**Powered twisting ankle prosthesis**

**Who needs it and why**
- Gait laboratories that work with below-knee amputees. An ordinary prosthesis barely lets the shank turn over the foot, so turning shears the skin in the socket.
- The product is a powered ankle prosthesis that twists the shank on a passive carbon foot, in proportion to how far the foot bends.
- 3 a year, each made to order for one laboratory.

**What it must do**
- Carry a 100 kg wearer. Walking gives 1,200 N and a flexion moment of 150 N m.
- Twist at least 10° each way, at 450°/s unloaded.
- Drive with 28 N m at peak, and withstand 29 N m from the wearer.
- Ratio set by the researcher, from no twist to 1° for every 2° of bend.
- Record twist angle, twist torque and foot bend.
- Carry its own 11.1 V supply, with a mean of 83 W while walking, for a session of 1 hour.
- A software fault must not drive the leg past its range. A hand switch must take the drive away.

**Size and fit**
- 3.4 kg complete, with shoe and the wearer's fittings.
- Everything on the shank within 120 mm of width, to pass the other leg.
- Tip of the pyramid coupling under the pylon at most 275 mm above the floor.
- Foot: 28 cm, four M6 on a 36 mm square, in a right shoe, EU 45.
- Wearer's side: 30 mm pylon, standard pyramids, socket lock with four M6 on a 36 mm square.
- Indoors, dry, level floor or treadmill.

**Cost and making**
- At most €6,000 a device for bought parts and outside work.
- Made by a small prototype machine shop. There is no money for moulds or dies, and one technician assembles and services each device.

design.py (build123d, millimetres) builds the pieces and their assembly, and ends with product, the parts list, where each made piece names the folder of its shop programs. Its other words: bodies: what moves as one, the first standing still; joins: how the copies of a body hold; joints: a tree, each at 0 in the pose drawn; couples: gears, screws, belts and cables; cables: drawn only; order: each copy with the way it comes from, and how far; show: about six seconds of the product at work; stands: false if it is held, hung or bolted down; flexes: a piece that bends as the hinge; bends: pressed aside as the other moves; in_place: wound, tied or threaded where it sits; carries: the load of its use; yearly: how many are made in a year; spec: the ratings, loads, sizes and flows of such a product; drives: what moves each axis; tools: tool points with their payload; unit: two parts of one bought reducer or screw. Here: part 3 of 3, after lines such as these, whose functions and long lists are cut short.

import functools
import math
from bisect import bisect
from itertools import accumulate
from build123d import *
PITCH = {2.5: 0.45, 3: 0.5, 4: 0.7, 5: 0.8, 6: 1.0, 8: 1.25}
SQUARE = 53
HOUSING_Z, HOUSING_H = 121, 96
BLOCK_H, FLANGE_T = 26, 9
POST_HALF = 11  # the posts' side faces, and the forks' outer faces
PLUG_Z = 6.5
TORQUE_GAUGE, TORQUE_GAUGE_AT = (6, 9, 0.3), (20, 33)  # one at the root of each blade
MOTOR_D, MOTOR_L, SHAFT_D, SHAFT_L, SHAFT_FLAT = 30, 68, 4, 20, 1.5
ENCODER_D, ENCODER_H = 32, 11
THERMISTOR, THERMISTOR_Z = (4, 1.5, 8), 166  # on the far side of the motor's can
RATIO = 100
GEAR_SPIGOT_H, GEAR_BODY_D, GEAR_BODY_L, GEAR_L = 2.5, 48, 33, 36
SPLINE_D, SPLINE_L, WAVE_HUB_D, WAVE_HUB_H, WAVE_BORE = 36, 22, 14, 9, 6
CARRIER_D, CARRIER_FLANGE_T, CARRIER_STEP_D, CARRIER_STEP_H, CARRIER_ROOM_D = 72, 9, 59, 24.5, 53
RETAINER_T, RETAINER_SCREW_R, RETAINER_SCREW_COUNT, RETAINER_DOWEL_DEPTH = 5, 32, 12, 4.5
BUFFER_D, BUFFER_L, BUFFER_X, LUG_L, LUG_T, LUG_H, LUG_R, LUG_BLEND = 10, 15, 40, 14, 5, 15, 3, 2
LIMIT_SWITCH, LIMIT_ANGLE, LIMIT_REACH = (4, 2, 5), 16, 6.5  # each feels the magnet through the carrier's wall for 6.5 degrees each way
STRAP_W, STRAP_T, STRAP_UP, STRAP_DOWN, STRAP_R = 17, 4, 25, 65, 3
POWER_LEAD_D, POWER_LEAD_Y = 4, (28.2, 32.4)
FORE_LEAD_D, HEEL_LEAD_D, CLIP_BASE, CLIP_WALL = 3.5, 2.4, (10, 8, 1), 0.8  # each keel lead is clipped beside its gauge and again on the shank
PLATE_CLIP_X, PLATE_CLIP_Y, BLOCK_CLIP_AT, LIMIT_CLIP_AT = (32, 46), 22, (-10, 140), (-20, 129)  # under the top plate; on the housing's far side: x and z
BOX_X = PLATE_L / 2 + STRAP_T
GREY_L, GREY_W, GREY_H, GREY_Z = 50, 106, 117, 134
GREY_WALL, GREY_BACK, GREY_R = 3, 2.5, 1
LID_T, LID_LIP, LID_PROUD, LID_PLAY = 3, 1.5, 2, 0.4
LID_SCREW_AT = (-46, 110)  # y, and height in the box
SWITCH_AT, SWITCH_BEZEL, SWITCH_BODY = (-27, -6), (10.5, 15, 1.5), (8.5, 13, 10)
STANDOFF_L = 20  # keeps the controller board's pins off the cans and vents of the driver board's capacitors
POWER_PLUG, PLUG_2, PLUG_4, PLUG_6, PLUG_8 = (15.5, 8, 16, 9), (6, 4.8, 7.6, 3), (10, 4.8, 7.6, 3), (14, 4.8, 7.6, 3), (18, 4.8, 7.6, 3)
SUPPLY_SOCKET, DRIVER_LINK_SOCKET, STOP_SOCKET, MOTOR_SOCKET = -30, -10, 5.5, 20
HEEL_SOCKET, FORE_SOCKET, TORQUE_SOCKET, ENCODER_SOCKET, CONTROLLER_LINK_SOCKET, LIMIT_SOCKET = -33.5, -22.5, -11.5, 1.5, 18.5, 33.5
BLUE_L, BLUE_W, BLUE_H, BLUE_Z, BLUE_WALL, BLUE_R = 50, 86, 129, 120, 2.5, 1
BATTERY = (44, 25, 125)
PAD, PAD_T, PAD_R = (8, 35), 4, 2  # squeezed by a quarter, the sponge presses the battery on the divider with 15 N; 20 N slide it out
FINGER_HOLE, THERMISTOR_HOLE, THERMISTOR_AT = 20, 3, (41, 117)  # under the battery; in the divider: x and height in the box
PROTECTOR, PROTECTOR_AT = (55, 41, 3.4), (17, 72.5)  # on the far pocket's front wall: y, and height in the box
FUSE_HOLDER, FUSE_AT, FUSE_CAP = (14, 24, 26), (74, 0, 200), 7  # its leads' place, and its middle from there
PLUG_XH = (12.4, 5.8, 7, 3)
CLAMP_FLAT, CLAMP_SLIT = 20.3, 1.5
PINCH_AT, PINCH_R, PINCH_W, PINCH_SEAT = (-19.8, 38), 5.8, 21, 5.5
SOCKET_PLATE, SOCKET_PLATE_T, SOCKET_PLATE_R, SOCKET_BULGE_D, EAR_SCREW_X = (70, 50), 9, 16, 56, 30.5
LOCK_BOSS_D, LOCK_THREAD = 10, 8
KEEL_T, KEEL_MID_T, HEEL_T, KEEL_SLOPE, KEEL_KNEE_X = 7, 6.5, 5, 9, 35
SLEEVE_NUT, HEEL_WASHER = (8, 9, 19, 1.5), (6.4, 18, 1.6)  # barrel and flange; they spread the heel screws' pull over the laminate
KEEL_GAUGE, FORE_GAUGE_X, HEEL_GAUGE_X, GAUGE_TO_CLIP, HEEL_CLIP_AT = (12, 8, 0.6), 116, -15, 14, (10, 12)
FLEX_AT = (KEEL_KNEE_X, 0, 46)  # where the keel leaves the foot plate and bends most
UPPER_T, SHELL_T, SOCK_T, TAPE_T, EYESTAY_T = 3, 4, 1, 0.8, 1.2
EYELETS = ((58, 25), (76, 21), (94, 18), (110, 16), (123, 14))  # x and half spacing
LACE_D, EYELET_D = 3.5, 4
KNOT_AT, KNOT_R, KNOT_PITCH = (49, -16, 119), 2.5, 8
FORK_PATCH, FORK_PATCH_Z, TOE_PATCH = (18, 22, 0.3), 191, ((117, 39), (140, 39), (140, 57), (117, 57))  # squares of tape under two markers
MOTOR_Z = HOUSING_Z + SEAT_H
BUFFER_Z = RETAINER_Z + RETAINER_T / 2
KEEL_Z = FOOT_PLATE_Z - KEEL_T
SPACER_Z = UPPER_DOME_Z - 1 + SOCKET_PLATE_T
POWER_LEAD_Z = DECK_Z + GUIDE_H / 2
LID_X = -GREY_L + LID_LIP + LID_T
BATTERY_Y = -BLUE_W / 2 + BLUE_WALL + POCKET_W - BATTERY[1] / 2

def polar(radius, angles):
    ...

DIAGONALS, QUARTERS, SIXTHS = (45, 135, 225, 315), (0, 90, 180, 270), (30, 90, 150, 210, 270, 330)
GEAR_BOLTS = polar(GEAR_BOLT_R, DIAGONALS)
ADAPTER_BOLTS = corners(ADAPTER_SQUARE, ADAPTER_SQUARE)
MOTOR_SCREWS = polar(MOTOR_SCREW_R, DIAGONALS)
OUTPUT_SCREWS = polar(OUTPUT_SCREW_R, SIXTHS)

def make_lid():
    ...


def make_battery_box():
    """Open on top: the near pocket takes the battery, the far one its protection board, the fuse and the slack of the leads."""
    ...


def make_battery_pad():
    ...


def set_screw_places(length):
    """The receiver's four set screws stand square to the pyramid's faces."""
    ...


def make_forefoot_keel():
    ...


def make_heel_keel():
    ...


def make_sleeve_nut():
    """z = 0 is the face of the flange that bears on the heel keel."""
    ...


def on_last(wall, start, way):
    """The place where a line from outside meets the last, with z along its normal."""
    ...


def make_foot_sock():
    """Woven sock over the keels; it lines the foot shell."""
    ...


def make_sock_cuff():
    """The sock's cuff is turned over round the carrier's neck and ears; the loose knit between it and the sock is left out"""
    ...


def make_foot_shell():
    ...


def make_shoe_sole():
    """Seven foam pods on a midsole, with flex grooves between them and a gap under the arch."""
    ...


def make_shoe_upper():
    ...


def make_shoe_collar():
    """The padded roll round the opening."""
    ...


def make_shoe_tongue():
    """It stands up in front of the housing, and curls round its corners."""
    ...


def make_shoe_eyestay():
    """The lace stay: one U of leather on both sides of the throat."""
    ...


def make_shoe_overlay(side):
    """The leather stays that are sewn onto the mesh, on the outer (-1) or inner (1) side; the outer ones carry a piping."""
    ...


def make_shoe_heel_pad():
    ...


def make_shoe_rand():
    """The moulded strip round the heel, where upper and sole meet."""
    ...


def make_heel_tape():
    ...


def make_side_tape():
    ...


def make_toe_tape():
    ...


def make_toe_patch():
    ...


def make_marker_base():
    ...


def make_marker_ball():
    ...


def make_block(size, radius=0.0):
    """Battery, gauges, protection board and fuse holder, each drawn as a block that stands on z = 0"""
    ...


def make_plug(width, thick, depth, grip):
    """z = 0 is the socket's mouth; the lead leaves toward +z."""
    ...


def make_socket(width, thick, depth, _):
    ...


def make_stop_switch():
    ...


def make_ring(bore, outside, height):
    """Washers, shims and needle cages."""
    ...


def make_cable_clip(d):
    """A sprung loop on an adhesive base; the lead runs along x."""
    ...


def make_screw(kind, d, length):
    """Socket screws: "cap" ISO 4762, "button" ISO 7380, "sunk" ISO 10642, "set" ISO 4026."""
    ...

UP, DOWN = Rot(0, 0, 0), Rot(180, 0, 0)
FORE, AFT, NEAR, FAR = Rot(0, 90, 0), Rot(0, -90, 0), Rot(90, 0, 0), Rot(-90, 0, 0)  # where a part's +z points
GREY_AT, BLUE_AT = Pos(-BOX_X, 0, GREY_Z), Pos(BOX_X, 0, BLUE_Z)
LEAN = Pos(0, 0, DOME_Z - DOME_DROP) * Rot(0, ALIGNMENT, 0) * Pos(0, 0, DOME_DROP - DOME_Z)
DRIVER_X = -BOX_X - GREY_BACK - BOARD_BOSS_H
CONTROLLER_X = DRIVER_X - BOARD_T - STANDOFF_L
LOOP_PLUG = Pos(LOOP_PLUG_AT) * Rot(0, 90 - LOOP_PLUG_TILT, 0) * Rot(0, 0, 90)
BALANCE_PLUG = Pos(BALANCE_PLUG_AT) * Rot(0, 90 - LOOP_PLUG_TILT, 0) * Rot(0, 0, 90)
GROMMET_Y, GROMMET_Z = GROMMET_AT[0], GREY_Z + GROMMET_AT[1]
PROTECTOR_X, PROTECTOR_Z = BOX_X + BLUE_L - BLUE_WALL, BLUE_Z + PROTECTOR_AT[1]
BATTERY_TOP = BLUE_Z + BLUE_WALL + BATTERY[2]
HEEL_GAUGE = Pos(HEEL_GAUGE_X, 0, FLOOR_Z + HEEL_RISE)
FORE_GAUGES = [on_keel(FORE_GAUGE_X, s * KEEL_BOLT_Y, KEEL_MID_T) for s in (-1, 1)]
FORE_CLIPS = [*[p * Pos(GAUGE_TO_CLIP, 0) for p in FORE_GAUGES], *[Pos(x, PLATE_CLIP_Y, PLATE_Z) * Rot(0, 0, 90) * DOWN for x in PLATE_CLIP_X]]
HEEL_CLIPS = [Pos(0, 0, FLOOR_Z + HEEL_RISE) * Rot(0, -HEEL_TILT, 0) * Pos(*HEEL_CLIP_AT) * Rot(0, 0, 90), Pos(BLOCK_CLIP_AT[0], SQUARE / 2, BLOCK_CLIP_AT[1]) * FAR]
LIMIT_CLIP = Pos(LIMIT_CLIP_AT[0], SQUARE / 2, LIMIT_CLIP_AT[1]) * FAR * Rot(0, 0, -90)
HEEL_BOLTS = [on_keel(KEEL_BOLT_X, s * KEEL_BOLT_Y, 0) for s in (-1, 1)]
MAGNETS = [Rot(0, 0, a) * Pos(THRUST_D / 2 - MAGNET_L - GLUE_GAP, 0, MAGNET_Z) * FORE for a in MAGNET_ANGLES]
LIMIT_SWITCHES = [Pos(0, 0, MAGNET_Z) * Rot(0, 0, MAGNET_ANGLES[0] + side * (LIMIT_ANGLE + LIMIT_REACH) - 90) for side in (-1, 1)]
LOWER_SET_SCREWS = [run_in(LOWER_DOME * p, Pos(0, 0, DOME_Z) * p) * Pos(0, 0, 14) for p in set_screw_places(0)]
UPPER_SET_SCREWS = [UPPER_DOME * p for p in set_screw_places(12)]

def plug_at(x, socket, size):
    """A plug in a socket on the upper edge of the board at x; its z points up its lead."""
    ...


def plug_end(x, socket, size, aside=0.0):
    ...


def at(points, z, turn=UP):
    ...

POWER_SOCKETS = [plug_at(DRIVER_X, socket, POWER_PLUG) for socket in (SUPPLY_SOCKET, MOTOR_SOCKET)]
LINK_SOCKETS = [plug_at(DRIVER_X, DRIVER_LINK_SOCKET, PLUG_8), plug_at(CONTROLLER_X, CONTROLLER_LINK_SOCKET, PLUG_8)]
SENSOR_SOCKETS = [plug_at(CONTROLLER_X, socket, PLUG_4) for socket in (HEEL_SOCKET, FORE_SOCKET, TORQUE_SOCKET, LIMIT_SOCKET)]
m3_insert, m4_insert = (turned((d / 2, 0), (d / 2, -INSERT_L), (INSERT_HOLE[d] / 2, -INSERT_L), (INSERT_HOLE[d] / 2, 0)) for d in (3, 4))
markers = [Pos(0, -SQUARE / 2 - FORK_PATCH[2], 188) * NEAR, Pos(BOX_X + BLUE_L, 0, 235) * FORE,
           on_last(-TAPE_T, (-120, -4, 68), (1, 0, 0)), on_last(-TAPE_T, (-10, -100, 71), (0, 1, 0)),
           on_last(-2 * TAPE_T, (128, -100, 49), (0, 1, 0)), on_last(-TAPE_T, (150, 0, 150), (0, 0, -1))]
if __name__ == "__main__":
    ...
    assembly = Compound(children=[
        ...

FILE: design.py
        GREY_AT * Pos(*SWITCH_AT, GREY_H - SWITCH_BEZEL[2]) * make_stop_switch(),  # Stop switch-1
        GREY_AT * Pos(LID_X, *LID_SCREW_AT) * AFT * m3_insert,  # Lid insert-1
        GREY_AT * Pos(LID_X, 0, GREY_WALL) * make_lid(),  # Lid-1
        GREY_AT * Pos(LID_X - LID_T, *LID_SCREW_AT) * AFT * make_screw("button", 3, 8),  # Lid screw-1
        BLUE_AT * make_battery_box(),  # Battery box-1
        BLUE_AT * Pos(BLUE_L / 2, BLUE_WALL - BLUE_W / 2, BLUE_H - PAD[1]) * FAR * make_battery_pad(),  # Battery pad-1
        BLUE_AT * Pos(BLUE_L / 2, BATTERY_Y, BLUE_WALL) * make_block(BATTERY, 3),  # Battery-1
        LOOP_PLUG * make_plug(*POWER_PLUG),  # Battery plug-1
        LOOP_PLUG * make_socket(*POWER_PLUG),  # Harness socket-1
        BALANCE_PLUG * make_plug(*PLUG_XH),  # Balance plug-1
        BALANCE_PLUG * make_socket(*PLUG_XH),  # Balance socket-1
        Pos(PROTECTOR_X, PROTECTOR_AT[0], PROTECTOR_Z) * AFT * make_block(PROTECTOR),  # Protection board-1
        Pos(FUSE_AT) * Pos(0, FUSE_CAP) * make_block(FUSE_HOLDER, 3),  # Fuse holder-1
        *[p * make_socket(*POWER_PLUG) for p in POWER_SOCKETS],  # Power socket
        *[p * make_plug(*POWER_PLUG) for p in POWER_SOCKETS],  # Power plug
        plug_at(DRIVER_X, STOP_SOCKET, PLUG_2) * make_socket(*PLUG_2),  # Stop socket-1
        plug_at(DRIVER_X, STOP_SOCKET, PLUG_2) * make_plug(*PLUG_2),  # Stop plug-1
        *[p * make_socket(*PLUG_8) for p in LINK_SOCKETS],  # Link socket
        *[p * make_plug(*PLUG_8) for p in LINK_SOCKETS],  # Link plug
        *[p * make_socket(*PLUG_4) for p in SENSOR_SOCKETS],  # Sensor socket
        *[p * make_plug(*PLUG_4) for p in SENSOR_SOCKETS],  # Sensor plug
        plug_at(CONTROLLER_X, ENCODER_SOCKET, PLUG_6) * make_socket(*PLUG_6),  # Encoder socket-1
        plug_at(CONTROLLER_X, ENCODER_SOCKET, PLUG_6) * make_plug(*PLUG_6),  # Encoder plug-1
        make_forefoot_keel(),  # Forefoot keel-1
        make_heel_keel(),  # Heel keel-1
        *[p * make_screw("sunk", 6, 16) for p in at(ADAPTER_BOLTS, KEEL_Z, DOWN)],  # Keel screw
        *[p * Pos(0, 0, KEEL_MID_T + HEEL_WASHER[2]) * make_screw("button", 6, 12) for p in HEEL_BOLTS],  # Heel screw
        *[p * Pos(0, 0, KEEL_MID_T) * make_ring(*HEEL_WASHER) for p in HEEL_BOLTS],  # Heel washer
        *[p * Pos(0, 0, -HEEL_T) * make_sleeve_nut() for p in HEEL_BOLTS],  # Heel nut
        *[p * make_block(KEEL_GAUGE) for p in FORE_GAUGES],  # Forefoot gauge
        HEEL_GAUGE * make_block(KEEL_GAUGE),  # Heel gauge-1
        *[p * make_cable_clip(FORE_LEAD_D) for p in FORE_CLIPS],  # Forefoot lead clip
        *[p * make_cable_clip(HEEL_LEAD_D) for p in HEEL_CLIPS],  # Heel lead clip
        LIMIT_CLIP * make_cable_clip(HEEL_LEAD_D),  # Limit lead clip-1
        make_foot_sock(),  # Foot sock-1
        make_sock_cuff(),  # Sock cuff-1
        make_foot_shell(),  # Foot shell-1
        make_shoe_sole(),  # Shoe sole-1
        make_shoe_upper(),  # Shoe upper-1
        make_shoe_collar(),  # Shoe collar-1
        make_shoe_tongue(),  # Shoe tongue-1
        make_shoe_eyestay(),  # Shoe eyestay-1
        make_shoe_overlay(-1),  # Shoe outer overlay-1
        make_shoe_overlay(1),  # Shoe inner overlay-1
        make_shoe_heel_pad(),  # Shoe heel pad-1
        make_shoe_rand(),  # Shoe rand-1
        make_heel_tape(),  # Heel tape-1
        make_side_tape(),  # Side tape-1
        make_toe_tape(),  # Toe tape-1
        make_toe_patch(),  # Toe patch-1
        Pos(0, -SQUARE / 2, FORK_PATCH_Z) * NEAR * make_block(FORK_PATCH),  # Fork patch-1
        *[p * make_marker_base() for p in markers],  # Marker base
        *[p * make_marker_ball() for p in markers],  # Marker ball
    ])


# ======== Product

def made(folder, material, finish):
    return {"folder": folder, "material": material, "finish": finish}


def bought(name, finish, material, grams, **more):
    return {"bought": name, "finish": finish, "material": material, "grams": grams, **more}


def standard(name, finish="blackened steel"):
    return {"bought": name, "finish": finish}


def locked(name, finish="blackened steel"):
    return standard(f"{name}, thread lock", finish)


def patched(name):
    """For screws that touch plastics, which thread lock would crack."""
    return standard(f"{name}, nylon patch")


def tapped(d, places, start, end):
    return [{"male": False, "d": d, "pitch": PITCH[d], "from": [x, y, start], "to": [x, y, end]} for x, y in places]


def thread(d, start, end, male=False):
    return {"male": male, "d": d, "pitch": PITCH[d], "from": list(start), "to": list(end)}


def copies(name, first, final=None):
    """Copies 1 to first, or first to final."""
    return [f"{name}-{k}" for k in (range(first, final + 1) if final else range(1, first + 1))]


def put(names, way, travel):
    return {"put": [names] if isinstance(names, str) else names, "from": [round(v, 3) for v in way], "travel": travel}


def lead(d, finish, *points):
    """A cable through points on the shank, or on the body that a point names first."""
    return {"d": d, "finish": finish, "through": [[p[0], list(p[1:])] if isinstance(p[0], str) else ["shank", list(p)] for p in points]}


MOTOR = "brushed coreless DC motor 30 x 68 mm, 60 W, 12 V, 51.7 mN m, with suppression capacitors and magnetic encoder 1024 counts"
GEAR = "strain wave gearhead size 14, 100:1, flange output, Oldham input hub bored 6 H7"
INPUT_BEARING = "deep groove ball bearing 618/8 ZZ, 8 x 16 x 4, C0 0.3 kN"
FOOT = "low-profile carbon prosthetic foot 28 cm, for 100 kg"
SOCK = "woven sock for a prosthetic foot"
SHOE = "running shoe, right, EU 45"
LOCK = "wearer's socket with pin lock, four-hole M6"
MARKER = "reflective motion capture marker 14 mm on adhesive base"
TAPE = "cloth gaffer tape"
RECEIVER_THREADS = [thread(8, a.position, b.position) for a, b in zip(set_screw_places(4), set_screw_places(13))]
FROM_ABOVE, FROM_BELOW, FROM_FRONT, FROM_BEHIND, FROM_NEAR, FROM_FAR = (0, 0, 1), (0, 0, -1), (1, 0, 0), (-1, 0, 0), (0, -1, 0), (0, 1, 0)
KEEL_NORMAL = Vector(math.sin(math.radians(KEEL_SLOPE)), 0, math.cos(math.radians(KEEL_SLOPE)))
TWIST, FLEXION = 15, (-10, 20)
PYLON_WAY = Plane(LEAN).z_dir
RED, BLACK, GREY, WHITE = "#d02818 rubber", "black rubber", "#8e8a80 rubber", "#e4dfd2 fabric"


def from_plug(place, aside, along):
    return tuple((place * Pos(aside, 0, along)).position)


def supply_lead(finish, y, aside):
    """From the protection board, through both lead guides, to the driver board."""
    end = plug_end(DRIVER_X, SUPPLY_SOCKET, POWER_PLUG, aside)
    return lead(POWER_LEAD_D, finish, (PROTECTOR_X - PROTECTOR[2], y, 186), (88, y, 191), (81, y, 203), (76.5, y, 215), (68.5, y, 222.3),
                *[(x, y, POWER_LEAD_Z) for x in (59, 52, 40, 28, 0, -28, -40, -50)], (-57, y, POWER_LEAD_Z - 0.2), (-65, y, 219.3), (end[0] + 0.4, end[1], 209), end)


def battery_lead(finish, x, drop, aside):
    """The loop over the battery box."""
    return lead(POWER_LEAD_D, finish, (x, BATTERY_Y - 4, BATTERY_TOP), (x, -30, 257 - drop / 2), (x + 6, -29, 272 - drop), (x + 20, -28, 283 - drop),
                (x + 38, -26, 290 - drop / 2), (x + 47.6, -18.4, 290 - drop / 2), (126 + drop / 2, aside - 4.5, 286), from_plug(LOOP_PLUG, aside, POWER_PLUG[3]))


def through_grommet(dy, dz):
    return [(x, GROMMET_Y + dy, GROMMET_Z + dz) for x in (-53, -58, -62)]


def motor_lead(finish, side):
    """Out between the rear blades, through the grommet, and over the driver board's edge."""
    up, end = 1.6 * side, plug_end(DRIVER_X, MOTOR_SOCKET, POWER_PLUG, 3.6 * side)
    return lead(3, finish, (-MOTOR_D / 2, 2, 193 + 1.5 * up), (-28, 2, 191 + 1.5 * up), (-38, 8.5, 192 + 1.5 * up), (-45.5, 15.5, 198.5 + up), *through_grommet(-2.9, up),
                (-69, 15.3, 202 + up), (-73, 7, 205.5 + up), (-73, -3 + 2 * up, 209 + up), (-71.3, end[1] + 5, 206.5 + up), end)


def into_box(dy, dz, socket, aside=0.0):
    """Through the grommet, and down to a plug on the controller board."""
    y, z, end = GROMMET_Y + dy, GROMMET_Z + dz, plug_end(CONTROLLER_X, socket, PLUG_4, aside)
    return *through_grommet(dy, dz), (-72, y - 1.5 * (end[1] < y), z + 1.5), (-84, (y + end[1]) / 2, z + 0.3), (-89.5, (y + 5 * end[1]) / 6, (z + end[2]) / 2), end

def along_housing(dy, dz, socket, aside=0.0):
    """Along the housing's far side, and into the box."""
    y, z = GROMMET_Y + dy, GROMMET_Z + dz
    return (-22, 34 + dy, z + 3), (-36, y + 7.5, z + 1), (-46, y + 1.3, z), *into_box(dy, dz, socket, aside)


def in_clip(place, d, way=1):
    return [tuple((place * Pos(way * x, 0, CLIP_BASE[2] + d / 2)).position) for x in (-CLIP_BASE[0] / 2, 0, CLIP_BASE[0] / 2)]


def on_foot(*points):
    return [("foot", *p) for p in points]


def forefoot_lead(k, aside, loop, shank):
    """From a gauge forward through its clip, back in a loop well over the stop, and up the front of the housing to the clip under the top plate."""
    tab, high = tuple((FORE_GAUGES[k] * Pos(KEEL_GAUGE[0] / 4, 0, KEEL_GAUGE[2] + FORE_LEAD_D / 2)).position), PLATE_CLIP_X[k]
    return lead(FORE_LEAD_D, GREY, *on_foot(tab, *in_clip(FORE_CLIPS[k], FORE_LEAD_D), *loop), *shank, *in_clip(FORE_CLIPS[2 + k], FORE_LEAD_D),
                (high - 4 - 2 * k, 34 + 4 * k, 212.5 - 2 * k), (14 + 8 * k, 38.5 + 3 * k, 208 - 3 * k), *along_housing(2.4, -0.9 * aside, FORE_SOCKET, aside))


def torque_lead(side):
    """From a rear gauge to the foot of the bracket, and up beside it to the grommet."""
    high, y = HOUSING_Z + TORQUE_GAUGE_AT[1], STRAP_W / 2 + 2.5 + 0.7 * side
    return lead(1.2, "#4a2020 rubber", (-TORQUE_GAUGE_AT[0] - 2, side * (POST_HALF + 0.6), high), (-28, side * 12.5, high + side),
                (-36, 5 + 7 * side, high + 3 * side - 1), (-46, y, 150), (-52, y, 155), (-53.2, y, 165), (-53.2, y + 1, 178), (-51.5, y + 5, 187),
                (-48.5, y + 8.5, 194.5), (-49, GROMMET_Y - 0.5, GROMMET_Z - 1.5 - 0.65 * (1 - side)), *into_box(-0.5, -0.65 * (1 - side), TORQUE_SOCKET, 2 * side))


def limit_lead(k, *start):
    """From a limit switch, behind the cuff, and up the housing's far side through their clip."""
    foot, aside = tuple((LIMIT_SWITCHES[k] * Pos(0, CARRIER_STEP_D / 2 + LIMIT_SWITCH[1])).position), 0.6 - 1.2 * k
    return lead(1.2, BLACK, foot, *start, (-36 + aside, 19 + aside, 96), (-36 + aside, 20 + aside, 107), (-28 + aside, 28 + aside, 117),
                *in_clip(LIMIT_CLIP * Pos(0, aside), HEEL_LEAD_D), (-17.5 + aside, 32.5, 141), (-10 + aside, 35, 165), (-9 + aside, 37 + 2 * aside, 192),
                *along_housing((4.2, 0.7)[k], 0, LIMIT_SOCKET, 2 - 4 * k))


def gauge_link(side):
    """From a front gauge to the rear one, in the gap round the motor."""
    half = [(TORQUE_GAUGE_AT[0] - 2, POST_HALF + 0.5), (14.5, POST_HALF + 0.6), (11.3, 11.7), (6, 14.8)]
    return lead(0.6, BLACK, *[(x, side * y, HOUSING_Z + BLOCK_H + 3) for x, y in (*half, (0, 16), *[(-x, y) for x, y in half[::-1]])])


def lace(side):
    """One end of the shoe's lace, crossing from eyelet to eyelet."""
    steps = [(x, side * (-1) ** k * half + 1) for k, (x, half) in enumerate(EYELETS)]
    steps = [p for a, b in zip(steps, steps[1:]) for p in (a, ((a[0] + b[0]) / 2, 1))] + [steps[-1]]
    return lead(LACE_D, WHITE, *[("foot", *(on_last(0, (x, y, 150), (0, 0, -1)) * Pos(0, 0, EYESTAY_T + LACE_D / 2 + 0.5)).position) for x, y in steps])


def lace_loop(*points):
    """The bow hangs down the shoe's outer side."""
    return lead(LACE_D, WHITE, *[("foot", *(on_last(0, (x, -100, z), (0, 1, 0)) * Pos(0, 0, EYESTAY_T + LACE_D / 2 + 1.5)).position) for x, z in points])


def lace_knot():
    """The lace's ends are twisted together in front of the tongue."""
    x, y, z = KNOT_AT
    turns = [("ankle", x + dx, y + dy, z + k * KNOT_PITCH / len(SIXTHS)) for k, (dx, dy) in enumerate(2 * polar(KNOT_R, SIXTHS))]
    return lead(LACE_D, WHITE, ("foot", *(on_last(0, (EYELETS[0][0], 1 - EYELETS[0][1], 150), (0, 0, -1)) * Pos(0, 0, EYESTAY_T + LACE_D)).position),
                ("ankle", x + 2 * KNOT_R, y - 2 * KNOT_R, z - KNOT_R), *turns)


DRIVER_SOCKETS = [*copies("Power socket", 2), "Stop socket-1", "Link socket-1"]
CONTROLLER_SOCKETS = ["Link socket-2", "Encoder socket-1", *copies("Sensor socket", 4)]
BOARD_PLUGS = [c.replace("socket", "plug") for c in DRIVER_SOCKETS + CONTROLLER_SOCKETS]
SHOE_PARTS = ["Shoe sole-1", "Shoe upper-1", "Shoe collar-1", "Shoe tongue-1", "Shoe eyestay-1", "Shoe outer overlay-1", "Shoe inner overlay-1",
              "Shoe heel pad-1", "Shoe rand-1"]

product = {
    "name": "Torsionally active powered ankle prosthesis",
    "yearly": 3,  # a laboratory's prototypes, estimated
    "pieces": {
        "Spring housing": made("spring_housing", "aluminium 7075-T6", "aluminium"),
        "Motor flange": made("motor_flange", "aluminium 6061-T6", "aluminium"),
        "Bearing cover": made("bearing_cover", "stainless steel 304", "stainless steel"),
        "Input sleeve": made("input_sleeve", "stainless steel 303", "stainless steel"),
        "Cross ring": made("cross_ring", "spinodal bronze C72900", "bronze"),  # ordered to yield at 650 MPa or more
        "Hub shim": made("hub_shim", "alloy steel 42CrMo4", "steel"),
        "Drive plate": made("drive_plate", "stainless steel 303", "stainless steel"),
        "Output hub": made("output_hub", "alloy steel 42CrMo4", "blackened steel"),
        "Bearing bush": made("bearing_bush", "phosphor bronze", "bronze"),
        "Dust collar": made("dust_collar", "acetal (POM)", "black plastic"),
        "Bearing carrier": made("bearing_carrier", "aluminium 7075-T6", "aluminium"),
        "Bearing retainer": made("bearing_retainer", "alloy steel 42CrMo4", "zinc steel"),
        "Foot plate": made("foot_plate", "aluminium 7075-T6", "aluminium"),
        "Top plate": made("top_plate", "aluminium 7075-T6", "aluminium"),
        "Box bracket": made("box_bracket", "aluminium 7075-T6", "aluminium"),
        "Bracket cap": made("bracket_cap", "aluminium 7075-T6", "aluminium"),
        "Spacer plate": made("spacer_plate", "aluminium 6061-T6", "aluminium"),
        "Lead guide": made("lead_guide", "PETG", "#2550b8 plastic"),
        "Controller box": made("controller_box", "PETG", "#3c3d3b plastic"),
        "Lid": made("lid", "PETG", "#5c5c58 plastic"),
        "Battery box": made("battery_box", "PETG", "#0a32a0 plastic"),
        "Battery pad": made("battery_pad", "foam", "black foam"),
        "Driver board": made("driver_board", "FR4", "green plastic"),
        "Controller board": made("controller_board", "FR4", "green plastic"),
        "Motor": bought(MOTOR, "black paint", "steel", 195, threads=tapped(2.5, MOTOR_SCREWS, 0, 4.5)),
        "Motor rotor": bought(MOTOR, "copper", "copper", 43),
        "Motor encoder": bought(MOTOR, "#4a2a22 plastic", "PBT-GF30", 12),
        "Motor thermistor": bought("NTC film thermistor 10k, 150 C", "#c8963c plastic", "polyimide", 0.1),
        "Gear case": bought(GEAR, "#77756e paint", "steel", 170),
        "Flexspline": bought(GEAR, "steel", "steel", 85, threads=tapped(4, OUTPUT_SCREWS, -GEAR_L, 8 - GEAR_L)),
        "Wave generator": bought(GEAR, "steel", "steel", 40, threads=[thread(3, (0, -WAVE_HUB_D / 2, PLUG_Z), (0, -WAVE_BORE / 2, PLUG_Z))]),
        "Input bearing outer ring": bought(INPUT_BEARING, "steel", "bearing steel 100Cr6", 2.2),
        "Input bearing inner ring": bought(INPUT_BEARING, "steel", "bearing steel 100Cr6", 0.9),
        "Input shim": bought("shim ring DIN 988 6 x 12 x 0.3", "steel", "steel", 0.2),
        "Limit switch": bought("Hall switch, omnipolar, 15 mT, 3 to 24 V, open drain, off at a magnet", "black plastic", "PBT-GF30", 0.1),
        "Bearing cage": bought("axial needle roller bearing AXK 3552, 35 x 52 x 2, C0 81 kN, greased", "steel", "bearing steel 100Cr6", 10),
        "Bearing washer": bought("hardened axial bearing washer AS 3552, 35 x 52 x 1", "steel", "bearing steel 100Cr6", 9),
        "Bearing race": bought("hardened axial bearing washer LS 3552, 35 x 52 x 3.5", "steel", "bearing steel 100Cr6", 32),
        "Torque gauge": bought("foil strain gauge sensor 350 ohm, coated", "#8a7a66 plastic", "polyimide", 0.1),
        "Forefoot gauge": bought("fatigue-rated Karma foil strain gauge sensor, half bridge 350 ohm, coated", "#c8963c plastic", "polyimide", 0.2),
        "Heel gauge": bought("fatigue-rated Karma foil strain gauge sensor, full bridge 350 ohm, coated", "#c8963c plastic", "polyimide", 0.2),
        "Battery plug": bought("XT60 plug, female, 60 A", "black plastic", "PA6", 3.5),
        "Harness socket": bought("XT60 plug, male, 60 A", "black plastic", "PA6", 3.5),
        **{f"Balance {part}": bought(f"JST XH {part}, 4 poles", "white plastic", "PA6", 0.5) for part in ("socket", "plug")},
        "Power socket": bought("XT60PW board socket, 60 A", "yellow plastic", "PA6", 4),
        "Power plug": bought("XT60 plug, 60 A", "yellow plastic", "PA6", 3.5),
        **{f"{use} {part}": bought(f"JST PH {part}, {poles} poles", "white plastic", "PA6", 0.05 * poles) for use, poles in (("Stop", 2), ("Link", 8), ("Sensor", 4), ("Encoder", 6))
           for part in ("socket", "plug")},
        "Battery": bought("lithium polymer battery 3S 11.1 V 4 Ah 20C", "#2b2b2d plastic", "pouch cells", 320),
        "Protection board": bought("lithium battery protection module 3S 40 A, with thermistor and adhesive pad", "green plastic", "FR4", 10),
        "Fuse holder": bought("in-line holder with mini blade fuse 30 A", "black rubber", "PVC", 9),
        "Stop switch": bought("miniature rocker switch 15 x 10.5, latching, 3 A", "black plastic", "PA6", 2),
        "Grommet": bought("split grommet 10 x 19 x 2.5", "black rubber", "rubber", 1.6),
        **{f"{use} tie": bought("cable tie 2.5 mm", "white plastic", "PA6", 0.2) for use in ("Lead", "Bundle")},
        "Standoff": bought(f"hexagon standoff M3 x {STANDOFF_L}, male-female", "brass", "brass C360", 4,
                           threads=[thread(3, (0, 0, 0), (0, 0, -6), True), thread(3, (0, 0, STANDOFF_L), (0, 0, STANDOFF_L - 7))]),
        "Stop buffer": bought("polyurethane buffer 10 x 15, 90 Shore A, with stud M4 x 5, thread lock", "black rubber", "TPU", 2,
                              threads=[thread(4, (0, 0, 0), (0, 0, -LUG_T), True)]),
        "Forefoot lead clip": bought(f"self-adhesive cable clip {FORE_LEAD_D} mm", "black plastic", "PA6", 0.2),
        **{f"{use} lead clip": bought(f"self-adhesive cable clip {HEEL_LEAD_D} mm", "black plastic", "PA6", 0.2) for use in ("Heel", "Limit")},
        "Pyramid washer": bought("washer ISO 7092 M6, 300 HV", "blackened steel", "steel", 0.8),
        "Heel washer": bought("washer DIN 9021 M6, stainless A4", "stainless steel", "stainless steel 316", 2.8),
        "Heel nut": bought("flanged sleeve nut M6, barrel 8 x 9, flange 19, stainless A4", "stainless steel", "stainless steel 316", 5,
                           threads=tapped(6, [(0, 0)], -SLEEVE_NUT[3], SLEEVE_NUT[1])),
        "Guide washer": bought("washer DIN 9021 M3", "zinc steel", "steel", 0.4),
        "Pyramid adapter": bought("four-hole male pyramid adapter, titanium", "#b9ad9a chrome", "titanium", 55),
        "Tube clamp": bought("tube clamp adapter 30 mm with pyramid receiver, titanium", "#b9ad9a chrome", "titanium", 70,
                             threads=[*RECEIVER_THREADS, thread(5, (PINCH_AT[0], CLAMP_SLIT / 2, PINCH_AT[1]), (PINCH_AT[0], PINCH_W / 2, PINCH_AT[1]))]),
        "Pylon": bought("pylon 30 mm with pyramid receiver, titanium", "#b9ad9a chrome", "titanium", 65, threads=RECEIVER_THREADS),
        "Socket plate": bought("four-hole socket plate with male pyramid, titanium", "#8d867a chrome", "titanium", 150,
                               threads=tapped(4, [(EAR_SCREW_X, 0), (-EAR_SCREW_X, 0)], 1 - SOCKET_PLATE_T, 1)),
        "Lock plate": bought(LOCK, "black paint", "aluminium", 40, threads=tapped(6, ADAPTER_BOLTS, 0, LOCK_THREAD)),
        "Socket end": bought(LOCK, "#4a1c18 plastic", "laminate", 100),
        "Forefoot keel": bought(FOOT, "#1c1c1e plastic", "carbon fibre", 115),
        "Heel keel": bought(FOOT, "#1c1c1e plastic", "carbon fibre", 55),
        "Foot sock": bought(SOCK, "#252b45 fabric", "fabric", 15),
        "Sock cuff": bought(SOCK, "#252b45 fabric", "fabric", 5),
        "Foot shell": bought("polyurethane foot shell 28 cm", "#d9823f rubber", "foam", 220),
        "Shoe sole": bought(SHOE, "#e2dacb rubber", "foam", 200, prop=True),
        "Shoe upper": bought(SHOE, "#d8d2c8 fabric", "fabric", 105, prop=True),
        "Shoe collar": bought(SHOE, "#505050 fabric", "foam", 10, prop=True),
        "Shoe tongue": bought(SHOE, "#a5a09a fabric", "foam", 15, prop=True),
        "Shoe eyestay": bought(SHOE, "#9a978d fabric", "leather", 10, prop=True),
        **{f"Shoe {side} overlay": bought(SHOE, "#8a8a84 fabric", "leather", 5, prop=True) for side in ("outer", "inner")},
        "Shoe heel pad": bought(SHOE, "#3a3a38 fabric", "foam", 2, prop=True),
        "Shoe rand": bought(SHOE, "#20282e rubber", "rubber", 3, prop=True),
        "Heel tape": bought(TAPE, "#1b1b1b fabric", "fabric", 4, prop=True),
        "Side tape": bought(TAPE, "#1b1b1b fabric", "fabric", 1, prop=True),
        "Toe tape": bought(TAPE, "#232323 fabric", "fabric", 5, prop=True),
        **{f"{place} patch": bought(TAPE, "#333333 fabric", "fabric", 0.2, prop=True) for place in ("Toe", "Fork")},
        "Marker base": bought(MARKER, "black rubber", "rubber", 0.4, prop=True),
        "Marker ball": bought(MARKER, "#98948f plastic", "PP", 1.4, prop=True),
        "O-ring": standard("ORING 46x1.5", "black rubber"),
        "Limit magnet": standard("MAGNET 4x3", "chrome"),
        "Flange screw": locked("ISO4762 M3x12"),
        "Motor screw": locked("ISO4762 M2.5x12"),
        "Shaft set screw": locked("ISO4026 M3x5"),
        "Access plug": locked("ISO4026 M4x4"),
        "Output screw": locked("ISO10642 M4x10"),
        "Retainer screw": locked("ISO4762 M4x12"),
        "Hub screw": locked("ISO4762 M6x20"),
        "Gear screw": locked("ISO4762 M5x45"),
        "Hub dowel": standard("ISO2338 4x12", "steel"),
        "Retainer dowel": standard("ISO2338 3x8", "steel"),
        "Top dowel": standard("ISO2338 3x8", "steel"),
        "Pyramid screw": locked("ISO10642 M6x25", "zinc steel"),
        "Pyramid nut": standard("ISO4032 M6"),
        "Lower set screw": locked("ISO4026 M8x14", "steel"),
        "Upper set screw": locked("ISO4026 M8x12", "steel"),
        "Pinch screw": locked("ISO4762 M5x16", "steel"),
        "Ear screw": locked("ISO4762 M4x8"),
        "Socket screw": locked("ISO10642 M6x22", "zinc steel"),
        "Bracket screw": locked("ISO7380 M4x12"),
        "Box screw": patched("ISO7380 M4x10"),
        "Box insert": standard("INSERT M4x6", "brass"),
        "Guide screw": patched("ISO4762 M3x12"),
        "Board insert": standard("INSERT M3x6", "brass"),
        "Board screw": patched("ISO7380 M3x6"),
        "Lid insert": standard("INSERT M3x6", "brass"),
        "Lid screw": patched("ISO7380 M3x8"),
        # Stainless, since they touch the carbon
        "Keel screw": locked("ISO10642 M6x16", "stainless steel"),
        "Heel screw": locked("ISO7380 M6x12", "stainless steel"),
    },
    "bodies": {
        "foot": [*(c for c in SHOE_PARTS if c != "Shoe tongue-1"), "Foot shell-1", "Foot sock-1", "Forefoot keel-1", "Heel keel-1", *copies("Heel screw", 2),
                 *copies("Heel washer", 2), *copies("Heel nut", 2), *copies("Forefoot gauge", 2), "Heel gauge-1", *copies("Forefoot lead clip", 2), "Heel lead clip-1",
                 "Heel tape-1", "Side tape-1", "Toe tape-1", "Toe patch-1",
                 *copies("Marker base", 3, 6), *copies("Marker ball", 3, 6)],
        "ankle": ["Foot plate-1", *copies("Keel screw", 4), *copies("Hub screw", 4), *copies("Stop buffer", 2), "Output hub-1", "Hub dowel-1", "Hub shim-1",
                  *copies("Bearing race", 2), *copies("Bearing cage", 2), "Dust collar-1", "Drive plate-1", *copies("Output screw", 6), "Flexspline-1",
                  "Cross ring-1", *copies("Limit magnet", 2),
                  "Shoe tongue-1"],  # the tongue is sewn to the shoe, and the leg bends it over
        "shank": ["Spring housing-1", *copies("Torque gauge", 4), "Motor flange-1", *copies("Flange screw", 4), "Motor-1", "Motor encoder-1", *copies("Motor screw", 4),
                  "Input bearing outer ring-1", "Bearing cover-1", *copies("Limit switch", 2), "Motor thermistor-1", "O-ring-1", "Gear case-1", "Access plug-1", *copies("Gear screw", 4),
                  *copies("Bearing washer", 2), "Bearing bush-1", "Bearing carrier-1", "Bearing retainer-1", *copies("Retainer dowel", 2),
                  *copies("Retainer screw", RETAINER_SCREW_COUNT), "Sock cuff-1", *copies("Forefoot lead clip", 3, 4), "Heel lead clip-2", "Limit lead clip-1", "Fork patch-1",
                  *copies("Top dowel", 2), "Top plate-1", "Pyramid adapter-1", *copies("Pyramid screw", 4), *copies("Pyramid washer", 4), *copies("Pyramid nut", 4),
                  "Tube clamp-1", *copies("Lower set screw", 4), "Pinch screw-1", "Pylon-1", *copies("Upper set screw", 4),
                  "Socket plate-1", *copies("Ear screw", 2), "Spacer plate-1", *copies("Socket screw", 4), "Lock plate-1", "Socket end-1",
                  *copies("Box bracket", 2), *copies("Bracket cap", 2), *copies("Bracket screw", 2), *copies("Box screw", 4), *copies("Box insert", 4),
                  *copies("Lead guide", 2), *copies("Guide washer", 2), *copies("Guide screw", 2), *copies("Lead tie", 2),
                  "Controller box-1", *copies("Board insert", 4), "Driver board-1", *copies("Standoff", 4), "Controller board-1", *copies("Board screw", 4),
                  *DRIVER_SOCKETS, *CONTROLLER_SOCKETS, *BOARD_PLUGS, "Grommet-1", "Bundle tie-1", "Stop switch-1", "Lid insert-1", "Lid-1", "Lid screw-1",
                  "Battery box-1", "Battery pad-1", "Battery-1", "Battery plug-1", "Harness socket-1", "Balance plug-1", "Balance socket-1",
                  "Protection board-1", "Fuse holder-1", *copies("Marker base", 2), *copies("Marker ball", 2)],
        "rotor": ["Motor rotor-1", "Wave generator-1", "Shaft set screw-1", "Input sleeve-1", "Input bearing inner ring-1", "Input shim-1"],
    },
    "joins": [
        *[[c, "Spring housing-1", "glue"] for c in (*copies("Torque gauge", 4), "Fork patch-1", "Heel lead clip-2", "Limit lead clip-1")],
        ["Marker base-1", "Fork patch-1", "glue"], ["Motor thermistor-1", "Motor-1", "glue"], *[[c, "Top plate-1", "glue"] for c in copies("Forefoot lead clip", 3, 4)],
        *[[c, "Spring housing-1", "press"] for c in copies("Top dowel", 2)],
        ["Hub dowel-1", "Output hub-1", "press"], ["Input sleeve-1", "Input bearing inner ring-1", "press"],
        *[[c, "Cross ring-1", "glue"] for c in copies("Limit magnet", 2)], *[[c, "Bearing carrier-1", "glue"] for c in copies("Limit switch", 2)],
        *[[c, "Bearing carrier-1", "press"] for c in copies("Retainer dowel", 2)], ["Bearing bush-1", "Bearing retainer-1", "press"],
        ["Sock cuff-1", "Bearing carrier-1", "press"],  # the cuff is stretched on, and holds by its own spring
        # The inserts are knurled, and melted into the print
        *[[c, "Controller box-1", "press"] for c in (*copies("Box insert", 2), *copies("Board insert", 4), "Lid insert-1")],
        *[[c, "Battery box-1", "press"] for c in copies("Box insert", 3, 4)],
        *[[c, "Controller box-1", "snap"] for c in ("Grommet-1", "Stop switch-1")],
        *[[c, "Battery box-1", "glue"] for c in ("Battery pad-1", "Protection board-1", "Marker base-2")],
        *[[c, "Driver board-1", "solder"] for c in DRIVER_SOCKETS], *[[c, "Controller board-1", "solder"] for c in CONTROLLER_SOCKETS],
        # Plugs hold by the friction of their contacts, and are pulled by hand; the two pairs over the battery box and the fuse holder hang on their leads
        *[[c, c.replace("plug", "socket"), "press"] for c in BOARD_PLUGS], ["Battery plug-1", "Harness socket-1", "press"],
        ["Balance plug-1", "Balance socket-1", "press"],
        ["Battery-1", "Battery box-1", "rests"],  # it stands on the pocket's floor, and the friction of the squeezed pad keeps it there
        ["Pylon-1", "Tube clamp-1", "clamp"],
        ["Lock plate-1", "Socket end-1", "glue"],  # laminated into the socket
        *[[c, "Forefoot keel-1", "glue"] for c in (*copies("Forefoot gauge", 2), *copies("Forefoot lead clip", 2))],
        *[[c, "Heel keel-1", "glue"] for c in ("Heel gauge-1", "Heel lead clip-1")],
        *[[c, "Shoe upper-1", "glue"] for c in ("Heel tape-1", "Side tape-1", "Toe tape-1")],
        ["Marker base-3", "Heel tape-1", "glue"], ["Marker base-4", "Side tape-1", "glue"], ["Marker base-5", "Toe patch-1", "glue"],
        ["Toe patch-1", "Toe tape-1", "glue"], ["Marker base-6", "Toe tape-1", "glue"],
    ],
    "joints": [
        # The foot has no hinge: both keels bend along their length, and their rear rises with the foot plate. They are drawn stiff, with one hinge for it all
        {"name": "flexion", "type": "hinge", "on": "foot", "moves": "ankle", "at": list(FLEX_AT), "axis": [0, 1, 0], "range": list(FLEXION), "flexes": "Forefoot keel-1"},
        # The range is the controller's; the tab meets a buffer at STOP_ANGLE. Under full torque the housing winds up by 0.7 degrees more, which is left out
        {"name": "twist", "type": "hinge", "on": "ankle", "moves": "shank", "at": [0, 0, BUFFER_Z], "axis": [0, 0, 1], "range": [-TWIST, TWIST]},
        {"name": "rotor", "type": "hinge", "on": "shank", "moves": "rotor", "at": [0, 0, MOTOR_Z], "axis": [0, 0, 1]},
    ],
    # At full flexion the gear's corners and the carrier's ears, with the screws in them, press sock, shell and shoe aside; the cuff gives too
    "bends": [["Foot sock-1", "Bearing carrier-1"], ["Foot sock-1", "Sock cuff-1"], ["Foot shell-1", "Sock cuff-1"], ["Shoe upper-1", "Gear case-1"],
              ["Shoe eyestay-1", "Gear case-1"], *[["Foot sock-1", c] for c in copies("Gear screw", 2, 3)]],
    "couples": [{"follows": "rotor", "drive": "twist", "ratio": RATIO, "between": ["Wave generator-1", "Flexspline-1"], "unit": True}],
    # The gear passes on 75% of the motor's 51.7 mN m. A stride peaks at 12 to 16 N m; the current is limited at 28 A, which gives the gear's repeated peak of 28 N m.
    # The 29 N m of the sharpest turn is a load from the wearer, under the gear's momentary 54 N m.
    "drives": [{"joint": "twist", "by": ["Motor-1", "Motor rotor-1"], "rated": 3.9, "peak": 28, "speed": 450}],
    # The payload is the wearer, who stands on the socket
    "tools": [{"on": "Socket plate-1", "at": list((LEAN * Pos(0, 0, SPACER_Z)).position), "payload_kg": 100}],
    "carries": [{"on": ["Spacer plate-1"], "newtons": 1200}],
    # Rails: 11.1 V from the battery, sized for 7.5 A mean and 30 A peak, in 12 AWG through the 30 A fuse and the protection board to the H-bridge;
    #   5 V, 0.5 A from the driver board's converter, by the link cable, for the microcontroller and the encoder; 3.3 V, 60 mA on the controller board for sensors, amplifiers and trip.
    # Battery: the protection board watches each cell by the balance lead, and their temperature by its thermistor, which lies against the pack.
    # Motor: H-bridge with current sense, by the 16 AWG pair. Encoder: quadrature inputs, by the four-core lead from the far notch; it is zeroed at each start,
    #   with the foot lifted, midway between the two limit switches, and only if it has counted their 32 degrees apart.
    # Limit switches: two inputs, by the thin three-core leads. At its magnet, or with a broken lead, each holds low the leg of the bridge that drives toward it.
    # Motor thermistor: an analogue input, by its own pair in the encoder's plug. Walking (about 10 A rms, 20 W in the winding) overloads this motor, so it goes in bouts:
    #   4 minutes once from cold, or 2 minutes in every 10, which keeps the winding at 106 C. The controller adds the winding's rise, from the current, to the can's
    #   temperature; it beeps from 107 C, eases the twist to zero from 110 C, and drops the enable at 125 C.
    # Trip: a latch on the controller board gives the enable, and drops it without the program: over 32 A at once, when the mean of 2 s passes 14 A (28 A: after 1.5 s),
    #   with the can at 90 C, with the current's or the thermistor's lead broken, or when the watchdog has had no pulse for 30 ms. The buzzer sounds while it is down.
    # Heel bridge: amplifier 1, by the black lead. Forefoot half bridges: amplifier 2, by the two grey leads. The four torque gauges: amplifier 3, by the thin leads.
    #   Each bridge is balanced by a trimmer, which is reached with the lid off.
    # Stop switch: in series with the enable of H-bridge and relay, by its own pair. Open, unplugged or without supply, the relay parts the motor from the bridge and
    #   shorts it: the twist is then damped by 10 N m s/rad, and creeps under the wearer at 70 degrees a second for 16 N m. There is no holding brake and no fan.
    "cables": [
        battery_lead(RED, 77, 0, -3.6), battery_lead(BLACK, 82, 8, 3.6),
        lead(POWER_LEAD_D, RED, from_plug(LOOP_PLUG, -3.6, -POWER_PLUG[2]), (86, 0.4, 264), (77.5, 0.2, 250), (74.3, 0, 236),
             (*FUSE_AT[:2], FUSE_AT[2] + FUSE_HOLDER[2])),
        lead(POWER_LEAD_D, RED, FUSE_AT, (74, 0, 175), (74, 0, 155), (78, 3, 143.5), (87, 9, 139), (96, 15, 143.5), (100, 18, 155),
             (100.3, 18, PROTECTOR_Z - PROTECTOR[0] / 2)),
        lead(POWER_LEAD_D, BLACK, from_plug(LOOP_PLUG, 3.6, -POWER_PLUG[2]), (88, 9, 264), (84, 11, 250), (85, 13, 232), (90, 14, 219),
             (PROTECTOR_X - PROTECTOR[2], 14, 212)),
        lead(2.4, "#b03020 rubber", (79, BATTERY_Y + 4, BATTERY_TOP), (80, -23, 258), (87, -24, 271), (100, -25, 275), (112, -27, 276), (120.5, -24, 280),
             (121, -18, 286.5), (115, -14.5, 289), from_plug(BALANCE_PLUG, 0, PLUG_XH[3])),
        lead(2.4, "#b03020 rubber", from_plug(BALANCE_PLUG, 0, -PLUG_XH[2]), (90, -12, 276), (87, -6, 262), (92, 1, 240), (100.6, 4, PROTECTOR_Z + PROTECTOR[0] / 2)),
        lead(1.2, BLACK, (100.6, -2, PROTECTOR_Z + PROTECTOR[0] / 2), (98.5, -2, 230),
             *[(BOX_X + THERMISTOR_AT[0], y, BLUE_Z + THERMISTOR_AT[1]) for y in (-9, -13, BATTERY_Y + BATTERY[1] / 2)]),
        supply_lead(RED, POWER_LEAD_Y[0], -3.6), supply_lead(BLACK, POWER_LEAD_Y[1], 3.6),
        motor_lead("#6a1512 rubber", -1), motor_lead(BLACK, 1),
        lead(2.4, "#707070 rubber", (0, ENCODER_D / 2, 213.5), (0, 24, 213.5), (-7, 32, 211.5), *along_housing(-0.3, 3.6, ENCODER_SOCKET, 2)),
        lead(1.2, BLACK, (0, MOTOR_D / 2 + THERMISTOR[1], THERMISTOR_Z), (0, 23, THERMISTOR_Z + 2), (-3, 29, 174), (-11, 30.5, 191),
             *along_housing(-0.5, 1.3, ENCODER_SOCKET, -4)),
        forefoot_lead(0, -2, ((145, -13, 38), (144, -13, 51), (128, -13, 58), (98, -13, 66), (73, -15, 78), (56, -18, 88)),
                      (("ankle", 46, -20, 102), ("ankle", 44.5, -21, 118), ("ankle", 46, -20, 140), (43, -18, 162), (34, -17, 181), (31, -11, 194), (32, 0, 201),
                       (32, 8.5, 205.8), (32, 13.5, 212))),
        forefoot_lead(1, 2, ((145, 13, 38), (144, 12, 51), (128, 9, 58), (98, 3, 66), (75, -5, 75), (58, -20, 82)),
                      (("ankle", 44, -25.5, 97), ("ankle", 42, -26, 116), ("ankle", 48, -24.5, 140), (49, -20, 168), (47, -17, 189), (45.5, -9, 198), (46, 1, 202),
                       (46, 8.5, 205.8), (46, 13.5, 212))),
        # The heel lead runs beside the keels, and has a loop of slack in the hollow of the heel.
        lead(HEEL_LEAD_D, BLACK, *on_foot(tuple((HEEL_GAUGE * Pos(KEEL_GAUGE[0] / 4, 0, KEEL_GAUGE[2] + HEEL_LEAD_D / 2)).position), (-3, -2, 30.2), (6, 0, 31),
                                          *in_clip(HEEL_CLIPS[0], HEEL_LEAD_D), (6, 25, 31.5), (-12, 29.8, 32), (-33, 28, 35), (-48, 17, 44), (-55, 3, 55), (-53, -12, 64),
                                          (-49, -16, 76), (-46, -8, 88)),
             ("ankle", -43, 0, 102), (-44, 5, 120), (-39, 13, 131), (-33, 24, 137), (-25, 29.5, 139.5), *in_clip(HEEL_CLIPS[1], HEEL_LEAD_D), (8, 30.5, 147), (28, 30, 165),
             (39, 24, 180), (35, 27, 194), (20, 34, 200.5), (0, 35, 201), *along_housing(-0.3, -3.6, HEEL_SOCKET)),
        gauge_link(-1), gauge_link(1),
        torque_lead(-1), torque_lead(1),
        limit_lead(0, (-16, 30, 85), (-25, 24.5, 86), (-32, 20.5, 89)), limit_lead(1, (-33.5, 14.5, 86)),
        lead(1.2, "#808080 rubber", plug_end(DRIVER_X, DRIVER_LINK_SOCKET, PLUG_8), (-70, 9, 199), (-79, -4, 202), (-88, -17, 199),
             plug_end(CONTROLLER_X, CONTROLLER_LINK_SOCKET, PLUG_8)),
        *[lead(1.2, finish, (-BOX_X + SWITCH_AT[0], SWITCH_AT[1] + 3 * side, 233.5), (-81, SWITCH_AT[1] + 3 * side, 225), (-71, -5.5 + side, 208),
               plug_end(DRIVER_X, STOP_SOCKET, PLUG_2, side)) for finish, side in ((RED, -1), (BLACK, 1))],
        lace(-1), lace(1), lace_knot(),
        lace_loop((60, 105), (67, 92), (72, 78), (78, 62), (88, 45), (97, 41), (102, 50), (99, 66), (91, 80), (80, 92), (68, 102)),
        lace_loop((72, 100), (86, 88), (97, 76), (104, 61), (108, 43)),
    ],
    "order": [
        put("Spring housing-1", FROM_ABOVE, 10),
        put(copies("Torque gauge", 2), FROM_FAR, 25), put(copies("Torque gauge", 3, 4), FROM_NEAR, 25), put(copies("Top dowel", 2), FROM_ABOVE, 15),
        {"group": "input bearing", "steps": [put(["Input bearing outer ring-1", "Input bearing inner ring-1"], FROM_ABOVE, 10), put("Input sleeve-1", FROM_ABOVE, 20)]},
        {"group": "motor flange", "steps": [put("Motor flange-1", FROM_ABOVE, 10), put("@input bearing", FROM_BELOW, 15)]},
        put("@motor flange", FROM_BELOW, 25), put(copies("Flange screw", 4), FROM_BELOW, 30),
        put(["Motor-1", "Motor rotor-1", "Motor encoder-1"], FROM_ABOVE, 110), put("Bearing cover-1", FROM_BELOW, 25), put(copies("Motor screw", 4), FROM_BELOW, 30),
        put("Motor thermistor-1", FROM_FAR, 20),
        # The wave generator is pushed up until the shim and the inner ring are shut in under the sleeve's head. Its set screw is tightened through the access hole
        # while the bore is still open, with the rotor in the middle of its end play.
        put("Input shim-1", FROM_BELOW, 25), put("Wave generator-1", FROM_BELOW, 25), put("Shaft set screw-1", FROM_NEAR, 30),
        put("Access plug-1", FROM_NEAR, 12), put("O-ring-1", FROM_BELOW, 15),
        put(["Gear case-1", "Flexspline-1"], FROM_BELOW, 30),
        {"group": "carrier", "steps": [put("Bearing carrier-1", FROM_ABOVE, 10), put(copies("Retainer dowel", 2), FROM_BELOW, 15)]},
        put("@carrier", FROM_BELOW, 50),
        *[{"put": [f"Gear screw-{k + 1}"], "path": [[0, 0, 47], [0, math.copysign(20, y), 0]]} for k, (x, y) in enumerate(GEAR_BOLTS)],
        {"group": "cross ring", "steps": [put("Cross ring-1", FROM_ABOVE, 10), *[put(f"Limit magnet-{k + 1}", Plane(p).z_dir, 10) for k, p in enumerate(MAGNETS)]]},
        put("@cross ring", FROM_BELOW, 25), put("Drive plate-1", FROM_BELOW, 25), put(copies("Output screw", 6), FROM_BELOW, 30),
        # The hub goes in loose, with its lugs in the greased cross ring, before anything is drawn tight. The pressed bush must pass a 35 H7 plug gauge.
        {"group": "hub", "steps": [put("Output hub-1", FROM_ABOVE, 10), put("Hub dowel-1", FROM_BELOW, 15)]},
        put("@hub", FROM_BELOW, 25), *[put(c, FROM_BELOW, 25) for c in ("Bearing race-2", "Bearing cage-2", "Bearing washer-2")],
        {"group": "retainer", "steps": [put("Bearing retainer-1", FROM_ABOVE, 10), put("Bearing bush-1", FROM_BELOW, 15)]},
        put("@retainer", FROM_BELOW, 20), put(copies("Retainer screw", RETAINER_SCREW_COUNT), FROM_BELOW, 20),
        # The foot plate is first screwed on dry, over the shim as turned, and its end float is read on a dial; the shim is ground by that and the nip, and only then
        # do the screws get their thread lock.
        {"group": "foot plate", "steps": [put("Foot plate-1", FROM_ABOVE, 10), put("Stop buffer-1", FROM_NEAR, 10), put("Stop buffer-2", FROM_FAR, 10),
                                          *[put(c, FROM_ABOVE, 20) for c in ("Dust collar-1", "Bearing race-1", "Bearing cage-1", "Bearing washer-1", "Hub shim-1")]]},
        put("@foot plate", FROM_BELOW, 25), put(copies("Hub screw", 4), FROM_BELOW, 35),
        # Each limit switch is slid round the carrier until it switches 1 degree before the tab meets its buffer, and is bonded there.
        *[put(f"Limit switch-{k + 1}", Plane(p).y_dir, 15) for k, p in enumerate(LIMIT_SWITCHES)],
        put("Top plate-1", FROM_ABOVE, 15), put("Pyramid adapter-1", FROM_ABOVE, 15), put(copies("Pyramid screw", 4), FROM_ABOVE, 50),
        *[{"put": [f"Pyramid {part}-{k + 1}"], "path": [[0, 0, -10], [0, math.copysign(20, y), 0]]} for part in ("washer", "nut") for k, (x, y) in enumerate(ADAPTER_BOLTS)],
        put(copies("Forefoot lead clip", 3, 4), FROM_BELOW, 15), put(["Heel lead clip-2", "Limit lead clip-1"], FROM_FAR, 15),
        put("Tube clamp-1", PYLON_WAY, 40), *[put(f"Lower set screw-{k + 1}", Plane(p).z_dir, 30) for k, p in enumerate(LOWER_SET_SCREWS)],
        {"group": "driver", "steps": [put("Driver board-1", FROM_BEHIND, 10), put(DRIVER_SOCKETS, FROM_BEHIND, 15)]},
        {"group": "carrier board", "steps": [put("Controller board-1", FROM_BEHIND, 10), put(CONTROLLER_SOCKETS, FROM_BEHIND, 15)]},
        {"group": "controller", "steps": [put("Controller box-1", FROM_ABOVE, 10), put(copies("Box insert", 2), FROM_FRONT, 15),
                                          put([*copies("Board insert", 4), "Lid insert-1"], FROM_BEHIND, 55),
                                          put("Stop switch-1", FROM_ABOVE, 25), put("@driver", FROM_BEHIND, 50),
                                          put(copies("Standoff", 4), FROM_BEHIND, 55),
                                          put("@carrier board", FROM_BEHIND, 30), put(copies("Board screw", 4), FROM_BEHIND, 35), put("Box bracket-1", FROM_FRONT, 15),
                                          put(copies("Box screw", 2), FROM_FRONT, 40)]},
        put("@controller", FROM_BEHIND, 35),
        {"group": "battery box", "steps": [put("Battery box-1", FROM_ABOVE, 10), put(copies("Box insert", 3, 4), FROM_BEHIND, 15),
                                           put("Battery pad-1", FROM_ABOVE, 60), put("Protection board-1", FROM_ABOVE, 95),
                                           put("Box bracket-2", FROM_BEHIND, 15), put(copies("Box screw", 3, 4), FROM_BEHIND, 40)]},
        put("@battery box", FROM_FRONT, 35), put(copies("Bracket cap", 2), FROM_NEAR, 45), put(copies("Bracket screw", 2), FROM_ABOVE, 40),
        put("Forefoot keel-1", FROM_BELOW, 20), put(copies("Keel screw", 4), FROM_BELOW, 40),
        put([*copies("Forefoot gauge", 2), *copies("Forefoot lead clip", 2)], KEEL_NORMAL, 10),
        {"group": "heel", "steps": [put("Heel keel-1", FROM_ABOVE, 10), put(["Heel gauge-1", "Heel lead clip-1"], FROM_ABOVE, 10)]},
        put("@heel", FROM_BELOW, 20), put(copies("Heel nut", 2), -KEEL_NORMAL, 15), put(copies("Heel washer", 2), KEEL_NORMAL, 15),
        put(copies("Heel screw", 2), KEEL_NORMAL, 20),
        # All plugs pass the bare hole and the window; only then do the split grommet and the guides go round their leads.
        {"put": BOARD_PLUGS, "path": [[0, 0, 12], [-50, 0, 0]]}, put("Grommet-1", FROM_FRONT, 15),
        put(copies("Lead guide", 2), FROM_ABOVE, 30), put(copies("Guide washer", 2), FROM_ABOVE, 20), put(copies("Guide screw", 2), FROM_ABOVE, 35),
        {"put": [*copies("Lead tie", 2), "Bundle tie-1"], "in_place": "tied"}, put("Lid-1", FROM_ABOVE, 125), put("Lid screw-1", FROM_BEHIND, 20),
        # Sock, shell and shoe are stretched and pulled on over the toe, and the shoe is laced
        *[{"put": [c], "in_place": "opened"} for c in ("Sock cuff-1", "Foot sock-1", "Foot shell-1")], {"put": SHOE_PARTS, "in_place": "opened"},
        {"put": ["Heel tape-1"], "in_place": "wound"}, put("Side tape-1", FROM_NEAR, 20), {"put": ["Toe tape-1"], "in_place": "wound"},
        put(["Toe patch-1", "Fork patch-1"], FROM_NEAR, 20),
        put("Pylon-1", PYLON_WAY, 35), put("Pinch screw-1", FROM_NEAR, 30),
        {"group": "socket", "steps": [put(["Lock plate-1", "Socket end-1"], PYLON_WAY, 10), put("Spacer plate-1", -PYLON_WAY, 15),
                                      {"group": "socket plate", "steps": [put("Socket plate-1", PYLON_WAY, 10), put(copies("Ear screw", 2), PYLON_WAY, 15)]},
                                      put("@socket plate", -PYLON_WAY, 20), put(copies("Socket screw", 4), -PYLON_WAY, 45)]},
        put("@socket", PYLON_WAY, 30), *[put(f"Upper set screw-{k + 1}", Plane(p).z_dir, 20) for k, p in enumerate(UPPER_SET_SCREWS)],

        put("Fuse holder-1", FROM_ABOVE, 60), put("Battery-1", FROM_ABOVE, 135), put(["Balance socket-1", "Harness socket-1"], FROM_ABOVE, 25),
        put("Balance plug-1", Plane(BALANCE_PLUG).z_dir, 15), put("Battery plug-1", Plane(LOOP_PLUG).z_dir, 20),
        *[put([f"Marker base-{k + 1}", f"Marker ball-{k + 1}"], way, 20) for k, way in enumerate((FROM_NEAR, FROM_FRONT, FROM_BEHIND, FROM_NEAR, FROM_NEAR, FROM_ABOVE))],
    ],
    "show": [*[{"move": {"flexion": flexion, "twist": flexion / 2}, "seconds": seconds} for flexion, seconds in ((-6, 0.5), (12, 1.1), (-6, 0.6), (12, 1.1), (0, 0.5))],
             {"move": {"twist": -TWIST}, "seconds": 0.6}, {"move": {"twist": TWIST}, "seconds": 1}, {"move": {"twist": 0}, "seconds": 0.6}],
    "stands": False,  # it is worn, and the wearer's socket holds it up; taken off, it stands on its shoe
    # Power: 83 W is the mean 7.5 A of walking at the 2:1 setting, at the battery's volts. That current flows in the winding, and the bridge chops it, so the battery
    # gives about 30 W of it, two thirds as the winding's heat. Even at 83 W for a fifth of a session, 80% of the battery lasts over 100 minutes.
    "spec": {"grams": 3400, "volts": 11.1, "watts": 83, "run_hours": 1,
             "loads": [{"joint": "twist", "newton_metres": 29}, {"joint": "flexion", "newton_metres": 150}],
             "mates": [["Spacer plate-1", "holes 36"], ["Foot plate-1", "holes 36"]]},
}
